We build brushless alternators for small generating sets and need an automatic voltage regulator to go in their terminal box.
It takes its power from the machine's own output, feeds direct current to the exciter field and holds the voltage as the load changes.

1. Volume is 20,000 a year. Works cost should stay under 12 euros.
2. It mounts on four M5 bolts on a 97 x 72 mm pattern. The room, centred on that pattern, is 130 x 95 mm and 55 mm high under the lid. Mass is 250 g at most.
3. Power comes from one phase, 110 to 240 V nominal, 50 or 60 Hz. Sensing is at 110, 220 or 400 V.
4. The field needs 2.5 A steady and 4.5 A for 10 s, with 80 V DC available from 240 V.
5. It must start from 6 V of residual voltage, without a battery.
6. Output stays within 2% from no load to full load, on machines of differing response.
7. When the engine slows more than 5 Hz below rated speed, voltage must fall. We set that point; users must not disturb it.
8. A remote 1 kilohm trimmer must be able to shift the voltage 5% each way. Its leads carry push-on receptacles for 6.3 x 0.8 or 2.8 x 0.8 mm tabs.
9. Two field wires and three stator wires arrive with M3.5 fork lugs up to 7 mm wide, or as bare 1.5 mm² strands. Each must stand a 40 N pull.
10. Air in the box is at -25 to 55 °C, damp, and moved by the alternator's fan. The engine shakes everything. Heat given off is 10 W at most.
11. It must survive 2.5 kV surges. A shorted field must be cut off; our service kits hold 5 x 20 mm cartridge fuses.
12. Fitters change voltage, frequency and damping settings on site with a screwdriver and no soldering, engine stopped.
13. Nothing may break under a 30 N sideways push by a hand.

**Design reasoning**

**Starting from 6 V, reaching 80 V**

The power stage has to work at both ends: 6 V at the first turn of the engine and 240 V in service. I size it for 3 A steady and 5 A for 10 s.

A full bridge gives 0.9 x 240 = 216 V, far more than the field needs, and takes four power devices. One thyristor on half waves gives 0.45 x 240 = 108 V before device drops. A freewheel diode carries the field current through the other half wave. Two devices do the job, and the cost target settles it.

A transistor chopper would need a control supply before it could switch, and 6 V leaves little to make one from. The thyristor can fire itself. The peak of 6 V is 8.5 V; less about 1.3 V for a diode and the gate, a 47 kilohm resistor passes 7.2 / 47,000 = 0.15 mA. I buy thyristors graded to a 60 µA gate. At 240 V that resistor loses 240² / 47,000 / 2 = 0.6 W, so a 3 W type is ample.

Once the voltage is up, an amplifier compares the sensed voltage with a reference and delays the firing. Its supply comes through a 470 nF film capacitor: at 110 V and 50 Hz it passes about 311 V x 0.47 µF x 50 = 7 mA. A resistor passing the same current would lose about 4 W at 240 V, a large share of the 10 W allowed.

**Resin to the waist**

Damp and vibration rule out a bare board on pillars: the heavy capacitors would work on their leads. A closed box would keep the fan's air off the power devices and hide the settings. Filling everything to the top of the sinks would take over 200 cm³ more resin and break the 250 g limit.

So the board lies in an open tray, 107 x 82 x 15 mm, and clear polyurethane stands 3 mm over it. Settings, terminals, fuse and fins stay above. The trimmers' tops are 1.8 mm clear of the resin.

The board rests on 14 ledges, 3.6 mm over the tray's floor. Resin goes in through a 4 mm hole near its middle; air leaves by four 3 mm holes and a 0.5 mm gap round the edge. Below the solder tails lie 1.8 mm of resin and 2.2 mm of floor, which insulate them from the box.

**Two sinks from one bar**

The diode may conduct for nearly the whole cycle: 3 A x 1 V = 3 W. I estimate 10 K/W for a finned sink in the fan's air, so it runs 30 K over the box, at 85 °C. That figure needs a test.

Each device gets its own length of one extrusion, 34.6 x 12 mm in section and 39.5 mm high. A flat plate of that width has less than half the surface. The top comes to 48.1 mm, leaving 6.9 mm under the lid. The sinks stand only 1.8 mm apart, so I use insulated TO-220 packages; a touch between sinks then does no harm.

Anodised aluminium won't solder, so two tinned brass pins are pressed into grooves in each foot. A 30 N push at the top tips the sink over its fin tips, 6 mm from the pins: 30 x 39.5 / 6 = 198 N, or 99 N a pin. That is 49 MPa in a 1.6 mm pin, without help from the resin.

**Five wires that get pulled**

Five screw terminals stand 9.5 mm apart along one short edge, with walls between them. At least 8 mm between walls takes a 7 mm lug and stops it turning. A square washer, captive on each screw, grips strands with its ribs.

Each nut sits under a brass bridge, so the clamping force closes through metal and the plastic can't relax it. A 40 N pull tips the block about the outer ends of its walls. The soldered tail then carries 40 x 10.2 / 12.4 = 33 N of tension, which is 23 MPa in 1.44 mm². The resin round the block's foot takes the sideways part.

A plate ties the sensing terminal H to N. For 400 V sensing the fitter loosens two screws and draws it off.

**Settings that survive damp and thumbs**

Small switches would need sealing against the resin. The remote trimmer already calls for 6.3 mm tabs, so I use seven of them, 5 mm apart, and three push-on links. They choose 110 or 220 V, 50 or 60 Hz, and local or remote trimming. Each tab is split into two 2.8 mm prongs for the smaller receptacles.

The local link, or the remote trimmer in its place, completes the lower arm of the sensing divider. A missing link or a loose lead then reads as overvoltage and cuts the field. In the upper arm it would give full field and overvolt the load.

Three single-turn trimmers set voltage, damping and the under-frequency point. The last gets an adhesive seal after setting.

**Cutting a shorted field**

The fuse is in series with the thyristor. At 5 A of field current its load is 5 x √0.5 = 3.5 A, so an 8 A fast fuse isn't stressed by forcing. It is a ceramic one, which breaks 1500 A; a glass one breaks only 80 A, and a shorted field could burst it. Bronze clips hold it above the resin, so that it can be changed. They take a glass fuse as well, so the service kits must hold the ceramic type only.

A 300 V varistor takes the surges. I expect about 1000 V behind it on the full surge. A 1000 V diode would have no margin there, so the diode is rated at 1200 V.

**What 20,000 a year pays for**

Tray, terminal block and two small bases are injection moulded with a straight pull, which asks for draft, cored undersides and no undercuts. The tray never meets solder, so cheap flame-retardant ABS will do. The terminal block and fuse base pass the solder wave and hold warm contacts: glass-filled PBT. The tab base is PA6.

Terminals, tabs, plate, links and clips are stamped. Barbs on the terminals, tabs and clips bite 0.15 mm a side into moulded slots, which saves rivets. Brass serves where a screw or solder holds the part, phosphor bronze where it must spring.

The sinks are sawn from extruded bar with the pin grooves already in it, leaving one hole to drill. The pins are headed from wire. The board has two layers of 70 µm copper and all its parts on top. Semiconductors, capacitors, resistors, trimmers, fuse, screws and nuts are bought.

**Order of assembly**

1. Place and solder the small parts on the board.
2. Press pins into the sinks and screw on the power devices.
3. Push nuts and terminals into their block, tabs and clips into their bases.
4. Insert these groups and the leaded parts, then wave solder.
5. Fit plate, screws, fuse and links, and test while repair is still possible.
6. Lay the board in the tray, pour once and cure.
7. Set the under-frequency point and seal it.

**Check against the brief**

1. Cost: not shown. Parts, mouldings, potting and labour must be priced against the 12 euros before release. The half-wave stage, shared extrusion, ABS tray and barbed joints serve it.
2. Mounting and room: met. The holes narrow to 5.5 mm on 97 x 72. Overall size is 109.2 x 82 x 48.1 mm, including the plate's 2.2 mm overhang. Mass: met by estimate, 200 g.
3. Supply and sensing: provided for; to be tested over the range.
4. Field: 108 V less drops from 240 V, met by calculation; currents to be tested hot. A 110 V machine gets only about 50 V.
5. Start from 6 V: gate current is 2.5 times the graded 60 µA, but a cold gate needs more; to be tested at -25 °C and on high-resistance fields.
6. Regulation within 2%: to be tested. Damping must be set on each type of machine; quick ones hunt if it is set too fast.
7. Under-frequency: adjustable and sealed; to be tested.
8. Remote trimmer: tab sizes met, 5% range to be tested. So is the cutting of the field when a lead or the local link is off.
9. Wires: lug size met. Pull: to be tested. Tension in the tail is low, but barbs, joints and resin must prove their grip.
10. Heat: budget 8 W, to be tested, as are damp, vibration and running at both ends of -25 to 55 °C.
11. Surge: missed. The thyristor is rated at 1000 V, which leaves no margin over the surge I expect at it. It must be rated at 1200 V, like the diode; whether that thyristor can be had with a 60 µA gate is to be asked. Fuse size: met. Cutting a shorted field: to be tested, with the ceramic fuse. Lasting overload: missed, since nothing limits one below the fuse's rating. The board must turn the field down to 3 A when more outlasts the 10 s of forcing, but not off, or the machine would start afresh into the overload; that circuit has to be worked out.
12. Site settings: provided for by screws, links and trimmers. Pulling a link by hand is to be tested, since I expect it to take about 40 N on a small bridge.
13. Side push: to be tested. Stress in the sinks' pins is low, but the press fit's grip and pushes on the other tall parts need a trial.

Two costs of the layout remain: a potted board can't be repaired, and the sinks must be treated as live whenever the lid is off. The second stays open: your lid needs a warning to stop the engine first, which I have still to ask of you.

**Surges, overloads and old fuses**

The 1200 V thyristor and the circuit that turns the field down to 3 A aren't in the model that follows. Both hold up release: until then a surge can destroy the thyristor, and a lasting overload can overheat the field and the board. The service kits hold it up too, until their glass fuses are out.

design.py (build123d, millimetres) builds the pieces and their assembly, and ends with product, the parts list, where each made piece names the folder of its shop programs. Its other words: bodies: what moves as one, the first standing still; joins: how the copies of a body hold; joints: a tree, each at 0 in the pose drawn; after: joints that move first; holds_by: the pair that keeps a setting, or hand, or load; flexible: thin and springy; followers: pushed along until they touch; order: each copy with the way it comes from, and how far; show: about six seconds of the product at work; stands: false if it is held, hung or bolted down; mounted: what a wall, door or bench holds; comes_out: pulls right out; pushed: stays until it is moved on; part_of: the larger machine; in_place: wound, tied or threaded where it sits; yearly: how many are made in a year; spec: the ratings, loads, sizes and flows of such a product; tools: tool points with their payload. Part 1 of 2:

FILE: design.py
"""Generator automatic voltage regulator, 8 A class: a thyristor board potted in a tray."""
from math import cos, radians, sin

from build123d import *


def sind(angle):
    return sin(radians(angle))


def cosd(angle):
    return cos(radians(angle))


UP = (Align.CENTER, Align.CENTER, Align.MIN)
DOWN = (Align.CENTER, Align.CENTER, Align.MAX)
CUT = Mode.SUBTRACT
DRAFT = 0.5
BASE_WALL = 1.4  # wall of the small mouldings
SLOT_W, SLOT_PLAY = 1, 0.1  # moulded slots for stamped legs
BARB, BARB_L = 0.2, 0.8  # on both edges of a leg; they bite into the ends of its slot
WINDOW_W, WINDOW_H = 4, 2  # in the feet of the mouldings; resin flows in and covers the pads

# Tray, board and resin
TRAY_L, TRAY_W, TRAY_H, WALL = 107, 82, 15, 2.2
BOSS_R, BOLT_HOLE = 5, 6
BOLTS = (TRAY_L - 2 * BOSS_R, TRAY_W - 2 * BOSS_R)
FOOT, FOOT_H = 14, 1.2
LEDGE_T, LEDGE_L = 1.3, 2.2
LEDGES_X, LEDGES_Y = (-38, -13, 13, 38), (-24, 0, 24)
BOARD_Z, BOARD_T, BOARD_GAP = 7, 1.6, 0.6  # air and resin rise round the board through the gap
BOARD_TOP = BOARD_Z + BOARD_T
# Bare holes by drill: resin goes under the board through the middle one, and air leaves by the others.
# Their places follow the tracks
RESIN_HOLES = {4: [(-2, -7)], 3: [(14.5, 32), (-4.5, 20.5), (-33.8, 25), (-32.6, -23)]}
RESIN_TOP = 11.6
TAIL = 3.4  # solder tails, below the board's top

# Heat sinks and TO-220 devices
SINK_X, SINK_YS, SINK_H = -5.2, (15.8, 29.6), 39.5
WEB, CHANNEL = 1.5, 16.4
FIN_ROOT, FIN_TIP, FIN_FILLET = 1.4, 1, 0.3
# Root and tip of each fin of one quarter, and the hub that joins them
FINS = [((8.9, 0), (8.7, 5.5)), ((10.2, 1.2), (12.9, 5.5)), ((11.3, 1), (16.7, 5.5)), ((13, 1.3), (16.8, 2.9))]
HUB = [(CHANNEL / 2, 0), (13.8, 0), (13.8, 1.4), (10.9, 3.3), (CHANNEL / 2, 3.3)]
PIN_PITCH, PIN_GROOVE, PIN_SLIT = 25.4, 1.6, 1
PIN_D, PIN_KNURL, PIN_IN, PIN_POINT = 1.6, 1.7, 9, (1.3, 0.6)  # pressed into the foot of the grooves
DEVICE_Z, DEVICE_M = 26.7, 3  # height and size of the screw
DEVICE_SCREW_L, DEVICE_HOLE = 8, 3.2  # through the web into a lock nut
TO220_W, TO220_H, TO220_T, TO220_TAB, TO220_CASE, TO220_HOLE, TO220_OVER = 10, 15.8, 4.5, 1.3, 9.2, 3.6, 3.2
LEAD_PITCH, LEAD_OUT, LEAD_IN, LEAD_W, LEAD_T = 2.54, 2.8, 2, 0.8, 0.5  # all leads leave the case in one row
ANODE_CRANK, CRANK_H = 4.3, 1.4  # under the resin the middle lead steps forward, to part the pads

# Barrier block: H, N, T, F-, F+ from the front
BLOCK_X, BLOCK_Y, POLES, POLE_PITCH = -42, -0.6, 5, 9.5
BARRIER_L, BARRIER_T, BARRIER_H = 16, 1.5, 17.4
BLOCK_W, DECK_H = 13, 9.4
NUT_AF, NUT_H, NUT_PLAY, NUT_FLOOR = 6, 2.8, 0.15, 1.2  # DIN 934, caged under each terminal
DECK_T = NUT_H + NUT_PLAY + NUT_FLOOR
TERMINAL_T, TERMINAL_W, TERMINAL_SPAN, TERMINAL_LEG = 0.8, 7.2, 8.8, 4
TERMINAL_FOLDS = [TERMINAL_LEG, (-90, TERMINAL_T), TERMINAL_SPAN - 3 * TERMINAL_T, (-90, TERMINAL_T),
                  DECK_H + TAIL - TERMINAL_T]
TERMINAL_TAIL, TERMINAL_SHOULDER, TERMINAL_BARB = 1.8, TAIL + 0.6, 2.6
SCREW_M, SCREW_PITCH, SCREW_L, SCREW_HEAD = 3.5, 0.6, 7, (6, 2.7)
SCREW_NECK, SCREW_HOLE = (2.8, 1.1), 3.7  # the washer is captive on the neck, above the thread
WASHER, WASHER_T, WASHER_R, WASHER_HOLE = 7.4, 0.8, 0.8, 3.1
RIB_W, RIB_H, RIB_PITCH = 0.6, 0.3, 4.8  # under the washer
PLATE_T, PLATE_W, PLATE_TIP, PLATE_SLOT, PLATE_R = 0.5, 17, 3.2, 2.6, 0.3
PLATE_NOSE, PLATE_NOTCH, PLATE_SHOULDER, PLATE_END = -13.7, -9.3, -6.8, 3.2  # along x from the screws

# Selector: tabs 7 to 1 from the left, IEC 61210 6.3 x 0.8, split for two 2.8
SELECTOR_X, SELECTOR_Y, TABS, TAB_PITCH = 14.8, -32.3, 7, 5
SELECTOR_L, SELECTOR_W, SELECTOR_H, SELECTOR_DECK = 35, 10, 6.4, 2.4
SELECTOR_POCKET = (2, 6.6, 1.2)
TAB_W, TAB_T, TAB_L, TAB_SPLIT, TAB_LEAD_IN = 6.3, 0.8, 8, 0.7, 0.8
TAB_TIP, TAB_BEVEL = 0.4, 1  # both faces taper to the tip, which opens the receptacle
TAB_EYE, TAB_EYE_Z, TAB_SLOT = 1.1, 6.4, 0.85
TAB_SHOULDER, TAB_SHANK, TAB_BARB, TAB_TAIL = (7.6, 1), (6, 4), 1.4, 1.2  # shank, barb and tail
LINKED = [(0, 1), (3, 4), (5, 6)]  # 220 V, 50 Hz, local control
LINK_T, LINK_W, LINK_H, LINK_R, SOCKET_L = 0.3, 4.8, 11.8, 0.9, 7.6
LINK_LEG = LINK_H - LINK_R - LINK_T
LINK_FOLDS = [LINK_LEG, (-90, LINK_R), TAB_PITCH - TAB_T - 2 * (LINK_R + LINK_T), (-90, LINK_R), LINK_LEG]
SOCKET_BACK, SOCKET_R, SOCKET_WALL, ROLL_R = 3, 0.6, 0.6, 0.8
SOCKET_FOLDS = [SOCKET_BACK, (-90, SOCKET_R), SOCKET_WALL, (-180, ROLL_R), SOCKET_R + SOCKET_WALL - TAB_T]

# Fuse, IEC 60127 5 x 20, and its holder
FUSE_X, FUSE_Y, FUSE_L, CAP_D, CAP_L, TUBE_D = -27.7, 26, 20, 5.2, 5, 4.7
FUSE_BASE, FUSE_DECK = (9, 24, 4), 2
SADDLE_L, SADDLE_GAP = 5, 0.2  # a rib under the tube, so that the fuse can't be pressed through its seat
CLIP_T, CLIP_L, CLIP_R, CLIP_PITCH = 0.3, 6, 0.9, 15
CLIP_LEG, CLIP_LAND, CLIP_LIP = 1.8, 0.4, 0.9
LEAN, SEAT, WRAP, FLARE = 22, 32, 25, 35  # degrees: the leg leans in, the jaw wraps under and over, the lip opens
CLIP_FLOOR = (CAP_D / 2 * cosd(SEAT) - CLIP_LAND * sind(SEAT) - (CLIP_R + CLIP_T) * (cosd(LEAN) - cosd(SEAT))
              + CLIP_LEG * sind(LEAN) - CLIP_R * cosd(LEAN))  # half width, so that the jaws lie on the cap
FUSE_H = ((CLIP_R + CLIP_T) * (1 + sind(LEAN) + sind(SEAT)) + CLIP_R * sind(LEAN) + CLIP_LEG * cosd(LEAN)
          + CLIP_LAND * cosd(SEAT) + CAP_D / 2 * sind(SEAT))  # axis over the base
JAW_FOLDS = [CLIP_FLOOR, (90 + LEAN, CLIP_R), CLIP_LEG, (-LEAN - SEAT, CLIP_R), CLIP_LAND,
             (SEAT + WRAP, CAP_D / 2), CLIP_LAND, (-WRAP - FLARE, CLIP_R), CLIP_LIP]
# A barbed strap goes down from each end of the floor: the inner one to the board, the outer one into the resin
STRAP_W, STRAP_R, STRAP_BARB, CLIP_TAIL, STOP_W, STOP_SLIT = 3.4, 0.6, 1.1, 2, 1.2, 0.3
STRAPS_APART = CLIP_L + 2 * STRAP_R + CLIP_T
STOP_FOLDS = [CLIP_L / 2, (90, STRAP_R), 3.8]
ANCHOR_FOLDS = [CLIP_L / 2, (-90, STRAP_R), 2.6]
TAIL_FOLDS = [CLIP_L / 2, (90, STRAP_R), FUSE_BASE[2] + TAIL - STRAP_R]

# Trimmers (VOLT, STAB, U/F from the front), varistor and capacitors
TRIMMER_X, TRIMMER_PITCH, TRIMMER_W, TRIMMER_H, TRIMMER_TURN = 41.5, 15, 9.5, 4.8, 270
TRIMMER_PINS = [(-2.54, -0.9), (0, -3.44), (2.54, -0.9)]
ROTOR_D, ROTOR_H, SEAL_D, SEAL_T = 3.8, 2, 8.4, 0.2
TICKS, TICK_R, TICK, DIMPLE_AT, DIMPLE_D = 11, 3, (0.8, 0.25, 0.1), (3.4, -2.3), 0.8
VARISTOR_AT, VARISTOR_D, VARISTOR_T, VARISTOR_Z, VARISTOR_PITCH = (-27.6, 3.6), 15.4, 4, 10.1, 7.5
MAINS_CAP_AT, MAINS_CAP, MAINS_CAP_PITCH = (-26.6, -19.9), (26, 8.5, 16), 22.5
SNUBBER_CAP_AT, SNUBBER_CAP, SNUBBER_CAP_PITCH = (-12.9, -1.8), (17.5, 5, 10), 15
RESERVOIR_AT, RESERVOIR_D, RESERVOIR_H, RESERVOIR_PITCH = (-7.1, -17.1), 8, 12, 3.5
WIRE, THICK_WIRE = 0.6, 0.8

# Axial resistors: length, diameter, lead pitch
RESISTOR, RESISTOR_X, RESISTOR_YS = (9.9, 3.6, 13.5), -13.4, (-35.6, -31.5, -27.4, -23.3, -10.8, -6.7)
START_RESISTOR, START_RESISTOR_AT = (15.5, 5, 20.3), (-6.6, 4)

# Parts that the machine places, in columns from the rear: references, package (None: by letter), x, first y, pitch.
# The number and places of the chip parts follow the circuit
CHIP_ROWS = (13.7, 29.6)
COLUMNS = [
    ("D1 D2", "SMA", -15, -15, 4.4), ("D3", "SMA", 2, -2, 0), ("R13 R15 R16 R17", None, 1.2, -15, 3.1),
    ("Q1", "SOT-23", 9.8, 4.5, 0), ("C4 R11 R12 D7 D6", None, 9.8, 0.8, 2.8), ("D4 R20 R19 R18", None, 9.8, -14.5, 3.1),
    ("D14 D15 D16", None, 4.2, -6.4, 2.8), ("Q3", "SOT-23", 15, 0.8, 0), ("R32", None, 15, -2.6, 0),
    ("U1 U2", "DIP-14", 20.7, *CHIP_ROWS),
    ("C1 C2", "0603", 14.8, *CHIP_ROWS),  # decoupling at the supply pins
    ("R9 R8 D5 R10", None, 21, 34, 2.9), ("D9 D8 R14", None, 21, 2.4, 3.1),
    ("R26 C10 R31 C9 D11 R27 R28 R29 C11 C12 D10", None, 31.7, 34.4, 2.7),
    ("R30 C5 C8 R25 R24 R23 R22 R21 C7 C6", None, 31.7, 3, 2.9), ("D12", "LED", TRIMMER_X, 24.6, 0),
]
PLACED = {ref: (package or ref[0], (x, y - row * pitch))
          for refs, package, x, y, pitch in COLUMNS for row, ref in enumerate(refs.split())}
# The room that each takes in the resin, with its solder (x, y, z)
ROOMS = {"R": (2.9, 1.4, 0.8), "C": (2.9, 1.5, 1.2), "D": (4.8, 1.7, 1.7), "SMA": (6.5, 3, 2.5), "0603": (1, 2.5, 0.8),
         "SOT-23": (2.9, 3.4, 1.2), "DIP-14": (9.3, 17.8, 2.3), "LED": (5.8, 5.8, 2.1)}
DIP_BODY, LED_D, CLIPPED = (6.4, 17.8), 5, 1.2

# Places
POLE_YS = [BLOCK_Y + (i - (POLES - 1) / 2) * POLE_PITCH for i in range(POLES)]
TAB_XS = [SELECTOR_X + (i - (TABS - 1) / 2) * TAB_PITCH for i in range(TABS)]
TERMINAL_TOP = BOARD_TOP + DECK_H + TERMINAL_T
CLIP_Z = BOARD_TOP + FUSE_BASE[2]
AT_BOARD = Pos(0, 0, BOARD_Z)
AT_SINKS = [Pos(SINK_X, y, BOARD_TOP) for y in SINK_YS]
AT_PINS = [Pos(SINK_X + s * PIN_PITCH / 2, y, BOARD_TOP) for y in SINK_YS for s in (-1, 1)]
AT_DEVICES = [Pos(SINK_X, y - WEB / 2, DEVICE_Z) for y in SINK_YS]
AT_BLOCK = Pos(BLOCK_X, BLOCK_Y, BOARD_TOP)
AT_TERMINALS = [Pos(BLOCK_X, y, BOARD_TOP + DECK_H) for y in POLE_YS]
AT_PLATE = Pos(BLOCK_X, POLE_YS[0] + POLE_PITCH / 2, TERMINAL_TOP)
AT_WASHERS = [Pos(BLOCK_X, y, TERMINAL_TOP + (PLATE_T if i < 2 else 0)) for i, y in enumerate(POLE_YS)]
AT_SELECTOR = Pos(SELECTOR_X, SELECTOR_Y, BOARD_TOP)
AT_TABS = [Pos(x, SELECTOR_Y, BOARD_TOP + SELECTOR_H) for x in TAB_XS]
AT_LINKS = [Pos(TAB_PITCH / 2, 0, TAB_SHOULDER[1]) * AT_TABS[a] for a, _ in LINKED]
AT_FUSE_BASE = Pos(FUSE_X, FUSE_Y, BOARD_TOP)
AT_CLIPS = [Pos(FUSE_X, FUSE_Y, CLIP_Z) * Rot(0, 0, a) * Pos(0, CLIP_PITCH / 2) for a in (180, 0)]
FUSE_MIDDLE = [FUSE_X, FUSE_Y, CLIP_Z + FUSE_H]
AT_FUSE = Pos(*FUSE_MIDDLE)
AT_TRIMMERS = [Pos(TRIMMER_X, i * TRIMMER_PITCH, BOARD_TOP) for i in (-1, 0, 1)]
AT_VARISTOR = Pos(*VARISTOR_AT, BOARD_TOP) * Rot(0, 0, 90)
AT_MAINS_CAP = Pos(*MAINS_CAP_AT, BOARD_TOP) * Rot(0, 0, 90)
AT_SNUBBER_CAP = Pos(*SNUBBER_CAP_AT, BOARD_TOP)
AT_RESISTORS = [Pos(RESISTOR_X, y, BOARD_TOP) for y in RESISTOR_YS]
AT_START_RESISTOR = Pos(*START_RESISTOR_AT, BOARD_TOP)
AT_RESERVOIR = Pos(*RESERVOIR_AT, BOARD_TOP) * Rot(0, 0, -90)


def spots(place, points):
    """Where a part's leads meet the board."""
    return [tuple((place * Pos(*p)).position)[:2] for p in points]


def pair(pitch):
    return [(-pitch / 2, 0), (pitch / 2, 0)]


# Plated holes of the pieces that stand on the board: drill and places, pin 1 first
HOLES = {
    "terminals": (2.2, [(BLOCK_X + TERMINAL_SPAN / 2, y) for y in POLE_YS]),
    "tabs": (1.7, [(x, SELECTOR_Y) for x in reversed(TAB_XS)]),
    "clips": (2.3, spots(AT_FUSE_BASE * Rot(0, 0, 90), pair(CLIP_PITCH - STRAPS_APART))),
    "front sink": (1.9, spots(AT_SINKS[0], pair(PIN_PITCH))),
    "rear sink": (1.9, spots(AT_SINKS[1], pair(PIN_PITCH))),
    "thyristor": (1.2, spots(AT_DEVICES[0] * Pos(0, -LEAD_OUT),
                             [(-LEAD_PITCH, 0), (0, -ANODE_CRANK), (LEAD_PITCH, 0)])),
    "diode": (1.2, spots(AT_DEVICES[1] * Pos(0, -LEAD_OUT), pair(2 * LEAD_PITCH))),
    "varistor": (1, spots(AT_VARISTOR, pair(VARISTOR_PITCH))),
    "mains cap": (1, spots(AT_MAINS_CAP, pair(MAINS_CAP_PITCH))),
    "snubber cap": (1, spots(AT_SNUBBER_CAP, pair(SNUBBER_CAP_PITCH))),
    "reservoir": (0.9, spots(AT_RESERVOIR, pair(RESERVOIR_PITCH))),
    "start resistor": (1, spots(AT_START_RESISTOR, pair(START_RESISTOR[2]))),
    **{f"R{i + 1}": (0.9, spots(at, pair(RESISTOR[2]))) for i, at in enumerate(AT_RESISTORS)},
    **{name: (0.9, spots(at, TRIMMER_PINS)) for name, at in zip(("volt", "stab", "knee"), AT_TRIMMERS)},
}


def strip(start, heading, folds, thickness):
    """Section of a bent strip. Its middle line runs through flats and bends (angle to the left, inside radius)."""
    with BuildSketch() as section:
        with BuildLine():
            at, way = Vector(start), Vector(1, 0).rotate(Axis.Z, heading)
            for fold in folds:
                if isinstance(fold, tuple):
                    edge = JernArc(at, way, fold[1] + thickness / 2, fold[0])
                else:
                    edge = Line(at, at + way * fold)
                at, way = edge @ 1, edge % 1
        trace(line_width=thickness)
    return section.sketch


def barbs(width):
    """Both barbs of a leg that is pushed in along -y; their backs lie on y = 0."""
    with BuildSketch() as teeth:
        Polygon((0, 0), (0, -BARB_L), (width / 2, -BARB_L), (width / 2 + BARB, 0), align=None)
        mirror(about=Plane.YZ)
    return teeth.sketch


def windows(length, count, pitch, turn=0):
    """A row of passages along x through the foot of a moulding."""
    with BuildPart() as passages:
        with BuildSketch():
            with Locations(Rot(0, 0, turn)), GridLocations(0, pitch, 1, count):
                Rectangle(length + 1, WINDOW_W)
        extrude(amount=WINDOW_H, taper=5)
    return passages.part


BLOCK_WINDOWS = windows(BLOCK_W, POLES, POLE_PITCH)
SELECTOR_WINDOWS = windows(SELECTOR_W, 3, 2 * TAB_PITCH, turn=90)
FUSE_WINDOWS = windows(FUSE_BASE[1], 1, 0, turn=90)


def tray_inside(gap=0):
    """Plan of the room between walls and bosses."""
    with BuildSketch() as plan:
        Rectangle(TRAY_L - 2 * (WALL + gap), TRAY_W - 2 * (WALL + gap))
        with GridLocations(*BOLTS, 2, 2):
            Circle(BOSS_R + gap, mode=CUT)
        fillet(plan.vertices(), 0.5)
    return plan.sketch


def board_outline():
    with BuildSketch() as plan:
        add(tray_inside(BOARD_GAP))
        for drill, places in RESIN_HOLES.items():
            with Locations(places):
                Circle(drill / 2, mode=CUT)
    return plan.sketch


def make_tray():
    with BuildPart() as tray:
        with BuildSketch(Plane.XY.offset(TRAY_H)):
            RectangleRounded(TRAY_L, TRAY_W, BOSS_R)
        extrude(amount=-TRAY_H, taper=DRAFT)
        for plane, length in ((Plane.XZ, TRAY_L), (Plane.YZ, TRAY_W)):  # reliefs between the feet
            with BuildSketch(plane):
                Trapezoid(length - 2 * FOOT, FOOT_H, 85, align=(Align.CENTER, Align.MIN))
            extrude(amount=TRAY_L, both=True, mode=CUT)
        with BuildSketch(Plane.XY.offset(TRAY_H)):
            add(tray_inside())
        extrude(amount=FOOT_H + WALL - TRAY_H, taper=DRAFT, mode=CUT)
        fillet(tray.edges(Select.LAST).group_by(Axis.Z)[0], 0.3)
        with BuildSketch(Plane.XY.offset(FOOT_H + WALL)):  # ledges under the board
            with Locations([(x, s * (TRAY_W - WALL - LEDGE_L) / 2) for x in LEDGES_X for s in (-1, 1)]):
                Rectangle(LEDGE_T, WALL + LEDGE_L - 1)
            with Locations([(s * (TRAY_L - WALL - LEDGE_L) / 2, y) for y in LEDGES_Y for s in (-1, 1)]):
                Rectangle(WALL + LEDGE_L - 1, LEDGE_T)
        extrude(amount=BOARD_Z - FOOT_H - WALL, taper=DRAFT)
        with BuildSketch(Plane.XY.offset(TRAY_H)):  # for M5 bolts
            with GridLocations(*BOLTS, 2, 2):
                Circle(BOLT_HOLE / 2)
        extrude(amount=-TRAY_H, taper=2 * DRAFT, mode=CUT)
    return tray.part


def make_board():
    with BuildPart() as board:
        with BuildSketch():
            add(board_outline())
            for drill, places in HOLES.values():
                with Locations(places):
                    Circle(drill / 2, mode=CUT)
        extrude(amount=BOARD_T)
    return board.part


def sink_section():
    with BuildSketch() as section:
        Polygon(*HUB, align=None)
        for root, tip in FINS:
            side = (Vector(tip) - Vector(root)).normalized().rotate(Axis.Z, 90) / 2
            Polygon(Vector(root) - side * FIN_ROOT, Vector(tip) - side * FIN_TIP,
                    Vector(tip) + side * FIN_TIP, Vector(root) + side * FIN_ROOT, align=None)
            with Locations(tip):
                Circle(FIN_TIP / 2)
        mirror(about=Plane.XZ)
        mirror(about=Plane.YZ)
        Rectangle(CHANNEL + FIN_ROOT, WEB)
        offset(amount=FIN_FILLET)  # out and back rounds the roots of the fins
        offset(amount=-FIN_FILLET)
        with Locations(pair(PIN_PITCH)):
            Circle(PIN_GROOVE / 2, mode=CUT)
        with Locations(pair(PIN_PITCH + PIN_GROOVE)):
            Rectangle(PIN_GROOVE, PIN_SLIT, mode=CUT)
    return section.sketch


def make_heat_sink():
    with BuildPart() as sink:
        extrude(sink_section(), SINK_H, dir=(0, 0, 1))
        with Locations((0, 0, DEVICE_Z - BOARD_TOP)):  # for the M3 screw of a greased TO-220 tab
            Cylinder(DEVICE_HOLE / 2, WEB, rotation=(90, 0, 0), mode=CUT)
    return sink.part


def make_sink_pin():
    tip, point = PIN_POINT
    with BuildPart() as pin:
        Cylinder(PIN_D / 2, TAIL, align=DOWN)
        Cylinder(PIN_KNURL / 2, PIN_IN - point, align=UP)  # the knurl is drawn plain, over its crests
        with Locations((0, 0, PIN_IN)):
            Cone(PIN_KNURL / 2, tip / 2, point, align=DOWN)
    return pin.part


def lead_frame():
    """Inside a TO-220's case. Leads and tab, insulated from each other there, are drawn as one solid"""
    with BuildPart() as frame:
        with Locations((0, -LEAD_OUT, TO220_OVER - TO220_H + LEAD_IN)):
            Box(2 * LEAD_PITCH + LEAD_W, LEAD_OUT, LEAD_T, align=(Align.CENTER, Align.MIN, Align.MAX))
            with GridLocations(LEAD_PITCH, 0, 3, 1):
                Box(LEAD_W, LEAD_T, LEAD_IN, align=DOWN)
    return frame.part


def make_device_case():
    with BuildPart() as case:
        with Locations((0, -TO220_TAB, TO220_OVER - TO220_H)):
            Box(TO220_W, TO220_T - TO220_TAB, TO220_CASE, align=(Align.CENTER, Align.MAX, Align.MIN))
        chamfer(case.faces().sort_by(Axis.Y)[0].edges(), 0.3)
        add(lead_frame(), mode=CUT)
    return case.part


def make_diode():  # the freewheel diode, on the rear sink
    """Tab and leads of a TO-220, about the screw hole in its back."""
    foot, end = TO220_OVER - TO220_H, BOARD_TOP - TAIL - DEVICE_Z
    with BuildPart() as diode:
        with BuildSketch(Plane.XZ) as tab:
            with Locations((0, TO220_OVER)):
                Rectangle(TO220_W, TO220_H, align=(Align.CENTER, Align.MAX))
            chamfer(tab.vertices().group_by(Axis.Y)[-1], 0.5)
            Circle(TO220_HOLE / 2, mode=CUT)
        extrude(amount=TO220_TAB)
        add(lead_frame())
        with Locations([(x, -LEAD_OUT, foot) for x, _ in pair(2 * LEAD_PITCH)]):
            Box(LEAD_W, LEAD_T, foot - end, align=DOWN)
    return diode.part


def make_thyristor():
    foot, bend = TO220_OVER - TO220_H, 1.5 * LEAD_T
    drop = DEVICE_Z + foot - BOARD_TOP - CRANK_H - bend
    folds = [drop, (-90, LEAD_T), ANODE_CRANK - 2 * bend, (90, LEAD_T), CRANK_H + TAIL - bend]
    with BuildPart() as thyristor:
        add(make_diode())
        with BuildSketch(Plane.YZ):
            add(strip((-LEAD_OUT, foot), -90, folds, LEAD_T))
        extrude(amount=LEAD_W / 2, both=True)
    return thyristor.part


def pan_screw(d, length, head_d, head_h):
    with BuildPart() as screw:
        Cylinder(head_d / 2, head_h, align=UP)
        fillet(screw.edges().sort_by(Axis.Z)[-1], 0.55 * head_h)
        Cylinder(d / 2, length, align=DOWN)
        for plane in (Plane.XZ, Plane.YZ):  # cross recess
            with BuildSketch(plane):
                Polygon((-0.38 * head_d, head_h), (-0.5, 0.6), (0.5, 0.6), (0.38 * head_d, head_h), align=None)
            extrude(amount=0.45, both=True, mode=CUT)
    return screw.part


def make_device_screw():
    return pan_screw(DEVICE_M, DEVICE_SCREW_L, 5.6, 2.4)


def make_terminal_screw():
    neck, length = SCREW_NECK
    with BuildPart() as screw:
        add(pan_screw(neck, SCREW_L, *SCREW_HEAD))
        with Locations((0, 0, -length)):
            Cylinder(SCREW_M / 2, SCREW_L - length, align=DOWN)
    return screw.part


def hex_nut(d, flats, height, collar=None):
    with BuildPart() as nut:
        with BuildSketch():
            RegularPolygon(flats / 2, 6, major_radius=False, rotation=30)
        extrude(amount=height)
        if collar:
            Cylinder(collar[0] / 2, collar[1], align=UP)
        Hole(d / 2)
    return nut.part


def make_device_nut():
    return hex_nut(DEVICE_M, 5.5, 2.4, collar=(5.2, 4))


def make_terminal_nut():
    return hex_nut(SCREW_M, NUT_AF, NUT_H)


def make_barrier_block():
    with BuildPart() as block:
        with BuildSketch():
            with GridLocations(0, POLE_PITCH, 1, POLES + 1):
                Rectangle(BARRIER_L, BARRIER_T)
        extrude(amount=BARRIER_H, taper=DRAFT)
        fillet(block.edges().filter_by(Axis.Y).group_by(Axis.Z)[-1], 0.6)
        with BuildSketch():
            Rectangle(BLOCK_W, POLES * POLE_PITCH)
        extrude(amount=DECK_H, taper=DRAFT)
        with BuildSketch():  # a cell under each pole
            with GridLocations(0, POLE_PITCH, 1, POLES):
                RectangleRounded(BLOCK_W - 2 * BASE_WALL, POLE_PITCH - BARRIER_T, 0.5)
        extrude(amount=DECK_H - DECK_T, taper=DRAFT, mode=CUT)
        add(BLOCK_WINDOWS, mode=CUT)
        with BuildSketch(Plane.XY.offset(DECK_H)):  # the nuts' pockets
            with GridLocations(0, POLE_PITCH, 1, POLES):
                RegularPolygon((NUT_AF + NUT_PLAY) / 2, 6, major_radius=False, rotation=30)
        extrude(amount=-NUT_H - NUT_PLAY, mode=CUT)
        with Locations((0, 0, DECK_H)), GridLocations(0, POLE_PITCH, 1, POLES):  # for screw, legs and bends
            Cylinder(SCREW_M / 2 + 0.25, DECK_T, align=DOWN, mode=CUT)
            with Locations(pair(TERMINAL_SPAN)):
                Box(SLOT_W, TERMINAL_W + SLOT_PLAY, DECK_T, align=DOWN, mode=CUT)
            with Locations(pair(TERMINAL_SPAN - 2 * SLOT_W)):
                Box(SLOT_W, TERMINAL_W + SLOT_PLAY, TERMINAL_T, align=DOWN, mode=CUT)
    return block.part


def make_terminal():
    with BuildPart() as terminal:
        with BuildSketch(Plane.XZ):
            add(strip((-TERMINAL_SPAN / 2, -TERMINAL_T - TERMINAL_LEG), 90, TERMINAL_FOLDS, TERMINAL_T))
        extrude(amount=TERMINAL_W / 2, both=True)
        with Locations([(TERMINAL_SPAN / 2, y, -DECK_H - TAIL) for y, _ in pair(TERMINAL_W + TERMINAL_TAIL)]):
            Box(2 * TERMINAL_T, TERMINAL_W, TERMINAL_SHOULDER, align=UP, mode=CUT)
        with BuildSketch(*[Plane.YZ.offset(x) for x, _ in pair(TERMINAL_SPAN)]):
            add(Pos(0, -TERMINAL_BARB) * barbs(TERMINAL_W))
        extrude(amount=TERMINAL_T / 2, both=True)
        Hole(SCREW_HOLE / 2)
    return terminal.part


def make_clamp_washer():
    with BuildPart() as washer:
        with BuildSketch():
            RectangleRounded(WASHER, WASHER, WASHER_R)
            Circle(WASHER_HOLE / 2, mode=CUT)
        extrude(amount=RIB_H + WASHER_T)
        with BuildSketch():  # the side edges keep the strands in, and two cross ribs bite them
            Rectangle(WASHER, WASHER - 2 * RIB_W)
            with Locations(pair(RIB_PITCH)):
                Rectangle(RIB_W, WASHER, mode=CUT)
        extrude(amount=RIB_H, mode=CUT)
    return washer.part


def make_shorting_plate():
    with BuildPart() as plate:
        with BuildSketch() as blank:
            Polygon((PLATE_NOSE, 0), (PLATE_NOTCH, 0), (PLATE_NOTCH, PLATE_SLOT / 2), (PLATE_END, PLATE_SLOT / 2),
                    (PLATE_END, PLATE_W / 2), (PLATE_SHOULDER, PLATE_W / 2), (PLATE_NOSE, PLATE_TIP / 2), align=None)
            with Locations((PLATE_END, POLE_PITCH / 2)):  # fork
                SlotCenterToCenter(2 * PLATE_END, SCREW_HOLE, mode=CUT)
            mirror(about=Plane.XZ)
            fillet([v for v in blank.vertices() if abs(v.X) > WASHER_HOLE / 2 + PLATE_R], PLATE_R)
        extrude(amount=PLATE_T)
    return plate.part


def hollow_base(length, width, height, deck):
    """A small moulding, cored from below."""
    with BuildPart() as base:
        with BuildSketch():
            RectangleRounded(length, width, 0.6)
        extrude(amount=height, taper=2 * DRAFT)
        with BuildSketch():
            RectangleRounded(length - 2 * BASE_WALL, width - 2 * BASE_WALL, 0.5)
        extrude(amount=height - deck, taper=2 * DRAFT, mode=CUT)
        fillet(base.edges(Select.LAST).group_by(Axis.Z)[-1], 0.35)
    return base.part


def make_selector_base():
    with BuildPart() as base:
        add(hollow_base(SELECTOR_L, SELECTOR_W, SELECTOR_H, SELECTOR_DECK))
        add(SELECTOR_WINDOWS, mode=CUT)
        with Locations((0, 0, SELECTOR_H)):
            with GridLocations(TAB_PITCH, 0, TABS, 1):
                Box(TAB_SLOT, TAB_SHANK[0] + SLOT_PLAY, SELECTOR_DECK, align=DOWN, mode=CUT)
            with GridLocations(TAB_PITCH, 0, TABS - 1, 1):
                Box(*SELECTOR_POCKET, align=DOWN, mode=CUT)
    return base.part


def make_tab():
    (wide, seat), (shank, deep) = TAB_SHOULDER, TAB_SHANK
    top, end = seat + TAB_L, -SELECTOR_H - TAIL
    with BuildPart() as tab:
        with BuildSketch(Plane.YZ) as blank:
            Polygon((0, end), (TAB_TAIL / 2, end), (TAB_TAIL / 2, -deep - 1), (shank / 2, -deep), (shank / 2, 0),
                    (wide / 2, 0), (wide / 2, seat), (TAB_W / 2, seat), (TAB_W / 2, top), (TAB_SPLIT / 2, top),
                    (TAB_SPLIT / 2, 2 * seat), (0, 2 * seat), align=None)
            chamfer(blank.vertices().group_by(Axis.Y)[-1], TAB_LEAD_IN)
            with Locations(((TAB_W + TAB_SPLIT) / 4, TAB_EYE_Z)):
                Circle(TAB_EYE / 2, mode=CUT)
            mirror(about=Plane.YZ)
            add(Pos(0, -TAB_BARB) * barbs(shank))
        extrude(amount=TAB_T / 2, both=True)
        with BuildSketch(Plane.XZ):
            Polygon((TAB_TIP / 2, top), (TAB_T / 2, top - TAB_BEVEL), (TAB_T / 2, top), align=None)
            mirror(about=Plane.YZ)
        extrude(amount=TAB_W, both=True, mode=CUT)
    return tab.part


def make_link():
    """A bridge with a 6.3 receptacle on each leg; the rolled edges press the tab against the leg."""
    leg = (TAB_PITCH - TAB_T - LINK_T) / 2
    with BuildPart() as link:
        with BuildSketch(Plane.XZ):
            add(strip((-leg, 0), 90, LINK_FOLDS, LINK_T))
        extrude(amount=LINK_W / 2, both=True)
        with BuildSketch():
            add(strip((leg, 0), 90, SOCKET_FOLDS, LINK_T))
            mirror(about=Plane.XZ)
            mirror(about=Plane.YZ)
        extrude(amount=SOCKET_L, dir=(0, 0, 1))
    return link.part


def make_fuse_base():
    with BuildPart() as base:
        add(hollow_base(*FUSE_BASE, FUSE_DECK))
        add(FUSE_WINDOWS, mode=CUT)
        with Locations((0, 0, FUSE_BASE[2])), GridLocations(0, CLIP_PITCH, 1, 2):
            # Each clip straddles the land between a slot and a notch in the end
            with GridLocations(0, STRAPS_APART - CLIP_T - SLOT_PLAY + SLOT_W, 1, 2):
                Box(STRAP_W + SLOT_PLAY, SLOT_W, FUSE_BASE[2], align=DOWN, mode=CUT)
            with GridLocations(0, CLIP_L + SLOT_W, 1, 2):  # room for the bends
                Box(STRAP_W + SLOT_PLAY, SLOT_W, STRAP_R, align=DOWN, mode=CUT)
        with BuildSketch(Plane.XY.offset(FUSE_BASE[2])):
            RectangleRounded(BASE_WALL, SADDLE_L, 0.4)
        extrude(amount=FUSE_H - TUBE_D / 2 - SADDLE_GAP, taper=2 * DRAFT)
    return base.part


def make_fuse_clip():
    with BuildPart() as clip:
        with BuildSketch(Plane.XZ):
            add(strip((0, CLIP_T / 2), 0, JAW_FOLDS, CLIP_T))
            mirror(about=Plane.YZ)
        extrude(amount=CLIP_L / 2, both=True)
        for heading, folds in ((0, ANCHOR_FOLDS), (180, TAIL_FOLDS)):
            with BuildSketch(Plane.YZ):
                add(strip((0, CLIP_T / 2), heading, folds, CLIP_T))
            extrude(amount=STRAP_W / 2, both=True)
        with BuildSketch(*[Plane.XZ.offset(y) for y, _ in pair(STRAPS_APART)]):
            add(Pos(0, -STRAP_BARB) * barbs(STRAP_W))
        extrude(amount=CLIP_T / 2, both=True)
        with Locations([(x, 0, -FUSE_BASE[2]) for x, _ in pair(STRAP_W + CLIP_TAIL)]):  # solder tail
            Box(STRAP_W, CLIP_PITCH, TAIL, align=DOWN, mode=CUT)
        with Locations((0, CLIP_L, CLIP_T)):  # the middle of the outer strap is bent up instead, as the end stop
            Box(STOP_W + 2 * STOP_SLIT, CLIP_L, FUSE_BASE[2], align=DOWN, mode=CUT)
        with BuildSketch(Plane.YZ):
            add(strip((0, CLIP_T / 2), 0, STOP_FOLDS, CLIP_T))
        extrude(amount=STOP_W / 2, both=True)
    return clip.part


def make_fuse():
    length = FUSE_L - (CAP_D - TUBE_D)
    with BuildPart() as tube:
        Cylinder(TUBE_D / 2, length)
        Hole(TUBE_D / 2 - 0.6)
    return tube.part


def make_fuse_element():
    """The end caps and the wire between them."""
    with BuildPart() as element:
        Cylinder(CAP_D / 2, FUSE_L)
        fillet(element.edges().filter_by(GeomType.CIRCLE), 0.3)
        Cylinder(CAP_D, FUSE_L - 2 * CAP_L, mode=CUT)
        Cylinder(TUBE_D / 2, FUSE_L - (CAP_D - TUBE_D), mode=CUT)
        Cylinder(0.15, FUSE_L)
    return element.part


def leads(places, wire=WIRE, top=0):
    with BuildPart() as wires:
        with Locations([(x, y, -TAIL) for x, y in places]):
            Cylinder(wire / 2, TAIL + top, align=UP)
    return wires.part


def make_trimmer():
    with BuildPart() as trimmer:
        Box(TRIMMER_W, TRIMMER_W, TRIMMER_H, align=UP)
        fillet(trimmer.edges().filter_by(Axis.Z), 0.3)
        with Locations([(x, -TRIMMER_W / 2, TRIMMER_H) for x, _ in TRIMMER_PINS]):
            Box(1.1, 1.4, TRIMMER_H, align=DOWN, mode=CUT)
        with Locations((0, 0, TRIMMER_H)):
            Cylinder(ROTOR_D / 2 + 0.05, ROTOR_H, align=DOWN, mode=CUT)
            with PolarLocations(TICK_R, TICKS, 90 - TRIMMER_TURN / 2, TRIMMER_TURN, endpoint=True):
                Box(*TICK, align=DOWN, mode=CUT)
            with Locations(DIMPLE_AT):
                Cylinder(DIMPLE_D / 2, 0.3, align=DOWN, mode=CUT)
        add(leads(TRIMMER_PINS))
    return trimmer.part


def make_trimmer_rotor():
    with BuildPart() as rotor:
        Cylinder(ROTOR_D / 2, ROTOR_H, align=DOWN)
        Box(0.6, ROTOR_D, 0.8, align=DOWN, mode=CUT)
        with Locations((0, ROTOR_D / 2)):  # pointer
            Cylinder(0.6, 0.8, align=DOWN, mode=CUT)
    return rotor.part


def make_seal():
    with BuildPart() as seal:
        Cylinder(SEAL_D / 2, SEAL_T, align=UP)
    return seal.part


def make_varistor():
    with BuildPart() as varistor:
        with Locations((0, 0, VARISTOR_Z)):
            Cylinder(VARISTOR_D / 2, VARISTOR_T, rotation=(90, 0, 0))
        fillet(varistor.edges().filter_by(GeomType.CIRCLE), 0.45 * VARISTOR_T)
        add(leads(pair(VARISTOR_PITCH), THICK_WIRE, VARISTOR_Z))
    return varistor.part


def box_capacitor(size, pitch):
    with BuildPart() as capacitor:
        Box(*size, align=UP)
        fillet(capacitor.edges() - capacitor.edges().group_by(Axis.Z)[0], 0.5)
        add(leads(pair(pitch), THICK_WIRE))
    return capacitor.part


def make_mains_capacitor():
    return box_capacitor(MAINS_CAP, MAINS_CAP_PITCH)


def make_snubber_capacitor():
    return box_capacitor(SNUBBER_CAP, SNUBBER_CAP_PITCH)


def make_reservoir_sleeve():
    with BuildPart() as sleeve:
        Cylinder(RESERVOIR_D / 2, RESERVOIR_H, align=UP)
        fillet(sleeve.edges().sort_by(Axis.Z)[-1], 0.7)
        Hole(RESERVOIR_D / 2 - 0.9)
    return sleeve.part


def make_reservoir_capacitor():
    with BuildPart() as can:
        Cylinder(RESERVOIR_D / 2 - 0.9, RESERVOIR_H, align=UP)
        with Locations((0, 0, RESERVOIR_H)), PolarLocations(0, 2, angular_range=180):  # vent score
            Box(RESERVOIR_D - 2.5, 0.25, 0.15, align=DOWN, mode=CUT)
        add(leads(pair(RESERVOIR_PITCH)))
    return can.part


def axial_resistor(length, d, pitch, wire):
    with BuildPart() as resistor:
        with Locations(Pos(0, 0, d / 2) * Rot(0, 90, 0)):
            Cylinder(0.44 * d, length / 2)
            with Locations([(0, 0, z) for z, _ in pair(0.7 * length)]):  # end caps
                Cylinder(d / 2, 0.3 * length)
        ends = resistor.edges().filter_by(GeomType.CIRCLE).sort_by(Axis.X)
        fillet([ends[0], ends[-1]], d / 4)
        with BuildLine(Plane.XZ):
            FilletPolyline((-pitch / 2, -TAIL), (-pitch / 2, d / 2), (pitch / 2, d / 2), (pitch / 2, -TAIL),
                           radius=1.5 * wire)
        with BuildSketch(Plane((-pitch / 2, 0, -TAIL))):
            Circle(wire / 2)
        sweep()
    return resistor.part


def make_resistor():
    return axial_resistor(*RESISTOR, WIRE)


def make_start_resistor():
    return axial_resistor(*START_RESISTOR, THICK_WIRE)


def make_potting():
    wetted = [(make_tray, Pos()), (make_heat_sink, AT_SINKS), (make_sink_pin, AT_PINS),
              (make_thyristor, AT_DEVICES[0]), (make_diode, AT_DEVICES[1]),
              (make_barrier_block, AT_BLOCK), (make_terminal, AT_TERMINALS),
              (make_selector_base, AT_SELECTOR), (make_tab, AT_TABS),
              (make_fuse_base, AT_FUSE_BASE), (make_fuse_clip, AT_CLIPS),
              (make_resistor, AT_RESISTORS), (make_start_resistor, AT_START_RESISTOR),
              (make_trimmer, AT_TRIMMERS), (make_varistor, AT_VARISTOR),
              (make_mains_capacitor, AT_MAINS_CAP), (make_snubber_capacitor, AT_SNUBBER_CAP),
              (make_reservoir_capacitor, AT_RESERVOIR), (make_reservoir_sleeve, AT_RESERVOIR)]
    with BuildPart() as resin:
        with BuildSketch(Plane.XY.offset(FOOT_H + WALL)):
            add(tray_inside())
        extrude(amount=RESIN_TOP - FOOT_H - WALL)
        with BuildSketch(Plane.XY.offset(BOARD_Z)):  # solder fills the plated holes
            add(board_outline())
        extrude(amount=BOARD_T, mode=CUT)
        for package, room in ROOMS.items():
            with Locations([(*at, BOARD_TOP) for kind, at in PLACED.values() if kind == package]):
                Box(*room, align=UP, mode=CUT)
                if package == "DIP-14":
                    Box(*DIP_BODY, TRAY_H, align=UP, mode=CUT)
                if package == "LED":
                    Cylinder(LED_D / 2, TRAY_H, align=UP, mode=CUT)
                if package in ("DIP-14", "LED"):
                    Box(*room[:2], BOARD_T + CLIPPED, align=DOWN, mode=CUT)
        for make, places in wetted:
            piece = make()
            with Locations(places):
                add(piece, mode=CUT)
    return resin.solids().sort_by(SortBy.VOLUME)[-1]  # the wells of the trimmers' rotors stay dry

if __name__ == "__main__":
    sink, pin, case, device_screw = make_heat_sink(), make_sink_pin(), make_device_case(), make_device_screw()
    terminal, washer, screw, resistor = make_terminal(), make_clamp_washer(), make_terminal_screw(), make_resistor()
    tab, link, clip, trimmer, rotor = make_tab(), make_link(), make_fuse_clip(), make_trimmer(), make_trimmer_rotor()
    device_nut, nut = make_device_nut(), make_terminal_nut()
    assembly = Compound(children=[
        Location() * make_tray(),  # Tray-1
        AT_BOARD * make_board(),  # Board-1
        Location() * make_potting(),  # Potting-1
        *[at * sink for at in AT_SINKS],  # Heat sink
        *[at * pin for at in AT_PINS],  # Sink pin
        AT_DEVICES[0] * make_thyristor(),  # Thyristor-1
        AT_DEVICES[0] * case,  # Thyristor case-1
        AT_DEVICES[1] * make_diode(),  # Diode-1
        AT_DEVICES[1] * case,  # Diode case-1
        *[at * Pos(0, -TO220_TAB) * Rot(90, 0, 0) * device_screw for at in AT_DEVICES],  # Device screw
        *[at * Pos(0, WEB) * Rot(-90, 0, 0) * device_nut for at in AT_DEVICES],  # Device nut
        AT_BLOCK * make_barrier_block(),  # Barrier block-1
        *[at * Pos(0, 0, -NUT_H) * nut for at in AT_TERMINALS],  # Terminal nut
        *[at * terminal for at in AT_TERMINALS],  # Terminal
        AT_PLATE * make_shorting_plate(),  # Shorting plate-1
        *[at * washer for at in AT_WASHERS],  # Clamp washer
        *[at * Pos(0, 0, RIB_H + WASHER_T) * Rot(0, 0, 45) * screw for at in AT_WASHERS],  # Terminal screw
        AT_SELECTOR * make_selector_base(),  # Selector base-1
        *[at * tab for at in AT_TABS],  # Tab
        *[at * link for at in AT_LINKS],  # Link
        AT_FUSE_BASE * make_fuse_base(),  # Fuse base-1
        *[at * clip for at in AT_CLIPS],  # Fuse clip
        AT_FUSE * Rot(90, 0, 0) * make_fuse(),  # Fuse-1
        AT_FUSE * Rot(90, 0, 0) * make_fuse_element(),  # Fuse element-1
        *[at * trimmer for at in AT_TRIMMERS],  # Trimmer
        *[at * Pos(0, 0, TRIMMER_H) * Rot(0, 0, -25) * rotor for at in AT_TRIMMERS],  # Trimmer rotor
        AT_TRIMMERS[2] * Pos(0, 0, TRIMMER_H) * make_seal(),  # Seal-1
        *[at * resistor for at in AT_RESISTORS],  # Resistor
        AT_START_RESISTOR * make_start_resistor(),  # Start resistor-1
        AT_VARISTOR * make_varistor(),  # Varistor-1
        AT_MAINS_CAP * make_mains_capacitor(),  # Mains capacitor-1
        AT_SNUBBER_CAP * make_snubber_capacitor(),  # Snubber capacitor-1
        AT_RESERVOIR * make_reservoir_capacitor(),  # Reservoir capacitor-1
        AT_RESERVOIR * make_reservoir_sleeve(),  # Reservoir sleeve-1
    ])

THYRISTOR = "thyristor TO-220, insulated tab, 1000 V 12 A, gate graded to 60 uA"
DIODE = "rectifier diode TO-220, insulated tab, 1200 V 12 A"
SEMS = f"cross-head terminal screw M{SCREW_M}x{SCREW_L} with captive ribbed square washer (SEMS)"
FUSE = "ceramic fuse 5x20, 8 A 250 V fast, breaking 1500 A"
TRIMMER = "cermet trimmer potentiometer 3/8 inch square, single turn"
RESERVOIR = "electrolytic capacitor 47 uF 63 V, 8 x 12"


def copies(name, count):
    return [f"{name}-{i + 1}" for i in range(count)]


def put(*names, way=(0, 0, 1), travel=45):
    return {"put": list(names), "from": way, "travel": travel}


def sink_steps(n, device):
    return [put(f"Heat sink-{n}"), put(f"Sink pin-{2 * n - 1}", f"Sink pin-{2 * n}", way=(0, 0, -1)),
            put(f"{device}-1", f"{device} case-1", way=(0, -1, 0)), put(f"Device screw-{n}", way=(0, -1, 0)),
            put(f"Device nut-{n}", way=(0, 1, 0))]


KNOBS = ["volt", "stab"]
SCREWS = [f"screw {pole}" for pole in ("H", "N", "T", "F-", "F+")]
WASHERS = [name.replace("screw", "washer") for name in SCREWS]
LINKS = ["link 220 V", "link 50 Hz", "link local"]
SOLDERED = [*copies("Sink pin", 4), *copies("Terminal", POLES), *copies("Tab", TABS), *copies("Fuse clip", 2),
            *copies("Trimmer", 3), "Thyristor-1", "Diode-1", "Varistor-1", "Mains capacitor-1", "Snubber capacitor-1",
            "Reservoir capacitor-1", *copies("Resistor", len(RESISTOR_YS)), "Start resistor-1"]

product = {
    "name": "Generator automatic voltage regulator",
    "yearly": 20000,
    "part_of": "brushless alternator",
    "stands": False,
    "mounted": ["Tray-1"],
    "pieces": {
        "Tray": {"folder": "tray", "material": "ABS V0", "finish": "black plastic"},
        "Board": {"folder": "board", "material": "FR4", "finish": "green plastic"},
        "Potting": {"folder": "potting", "material": "cast polyurethane", "finish": "clear"},
        "Heat sink": {"folder": "heat_sink", "material": "aluminium 6063-T6", "finish": "black anodised"},
        "Sink pin": {"folder": "sink_pin", "material": "brass C260", "finish": "tin"},
        "Barrier block": {"folder": "barrier_block", "material": "PBT-GF30 V0", "finish": "black plastic"},
        "Terminal": {"folder": "terminal", "material": "brass C260", "finish": "tin"},
        "Shorting plate": {"folder": "shorting_plate", "material": "brass C260", "finish": "nickel"},
        "Selector base": {"folder": "selector_base", "material": "PA6 V0", "finish": "#3a8fb8 plastic"},
        "Tab": {"folder": "tab", "material": "brass C260", "finish": "tin"},
        "Link": {"folder": "link", "material": "phosphor bronze", "finish": "nickel", "flexible": True},
        "Fuse base": {"folder": "fuse_base", "material": "PBT-GF30 V0", "finish": "black plastic"},
        "Fuse clip": {"folder": "fuse_clip", "material": "phosphor bronze", "finish": "tin", "flexible": True},
        "Seal": {"folder": "seal", "material": "PVC", "finish": "#2a9fdc plastic"},
        "Thyristor": {"bought": THYRISTOR, "material": "copper", "finish": "tin", "grams": 1.5},
        "Thyristor case": {"bought": THYRISTOR, "material": "epoxy", "finish": "black plastic", "grams": 0.5},
        "Diode": {"bought": DIODE, "material": "copper", "finish": "tin", "grams": 1.5},
        "Diode case": {"bought": DIODE, "material": "epoxy", "finish": "black plastic", "grams": 0.5},
        "Device screw": {"bought": f"ISO7045 M{DEVICE_M}x{DEVICE_SCREW_L}", "finish": "nickel"},
        "Device nut": {"bought": f"ISO10511 M{DEVICE_M}", "finish": "nickel"},
        "Terminal nut": {"bought": f"hexagon nut DIN 934 M{SCREW_M}", "material": "steel",
                         "finish": "nickel", "grams": 0.5,
                         "threads": [{"male": False, "d": SCREW_M, "pitch": SCREW_PITCH,
                                      "from": [0, 0, 0], "to": [0, 0, NUT_H]}]},
        "Terminal screw": {"bought": SEMS, "material": "steel", "finish": "nickel", "grams": 0.9,
                           "threads": [{"male": True, "d": SCREW_M, "pitch": SCREW_PITCH,
                                        "from": [0, 0, -SCREW_NECK[1]], "to": [0, 0, -SCREW_L]}]},
        "Clamp washer": {"bought": SEMS, "material": "steel", "finish": "nickel", "grams": 0.3},
        "Fuse": {"bought": FUSE, "material": "ceramic", "finish": "#e9e6dc paint", "grams": 0.8},
        "Fuse element": {"bought": FUSE, "material": "brass", "finish": "nickel", "grams": 0.5},
        "Trimmer": {"bought": TRIMMER, "material": "PBT", "finish": "#1f62b8 plastic", "grams": 0.8},
        "Trimmer rotor": {"bought": TRIMMER, "material": "PA6", "finish": "white plastic", "grams": 0.05},
        "Resistor": {"bought": "axial metal-oxide resistor 0411, 1 W", "material": "ceramic",
                     "finish": "#4f93c0 paint", "grams": 0.4},
        "Start resistor": {"bought": "axial metal-oxide resistor 0516, 47k 3 W", "material": "ceramic",
                           "finish": "#4d7a3a paint", "grams": 1},
        "Varistor": {"bought": "varistor disc 14 mm, 300 V AC", "material": "zinc oxide ceramic",
                     "finish": "#1580d0 paint", "grams": 3},
        "Mains capacitor": {"bought": "film capacitor X2 470 nF 310 V, pitch 22.5", "material": "PBT",
                            "finish": "#74767e plastic", "grams": 5},
        "Snubber capacitor": {"bought": "film capacitor X2 47 nF 310 V, pitch 15", "material": "PBT",
                              "finish": "#5c5e66 plastic", "grams": 1.3},
        "Reservoir capacitor": {"bought": RESERVOIR, "material": "aluminium", "finish": "aluminium", "grams": 0.9},
        "Reservoir sleeve": {"bought": RESERVOIR, "material": "PET", "finish": "black plastic", "grams": 0.1},
    },
    "bodies": {"frame": ["Tray-1"], "plate": ["Shorting plate-1"],
               **{name: [f"Trimmer rotor-{i + 1}"] for i, name in enumerate(KNOBS)},
               **{name: [f"Terminal screw-{i + 1}"] for i, name in enumerate(SCREWS)},
               **{name: [f"Clamp washer-{i + 1}"] for i, name in enumerate(WASHERS)},
               **{name: [f"Link-{i + 1}"] for i, name in enumerate(LINKS)}},
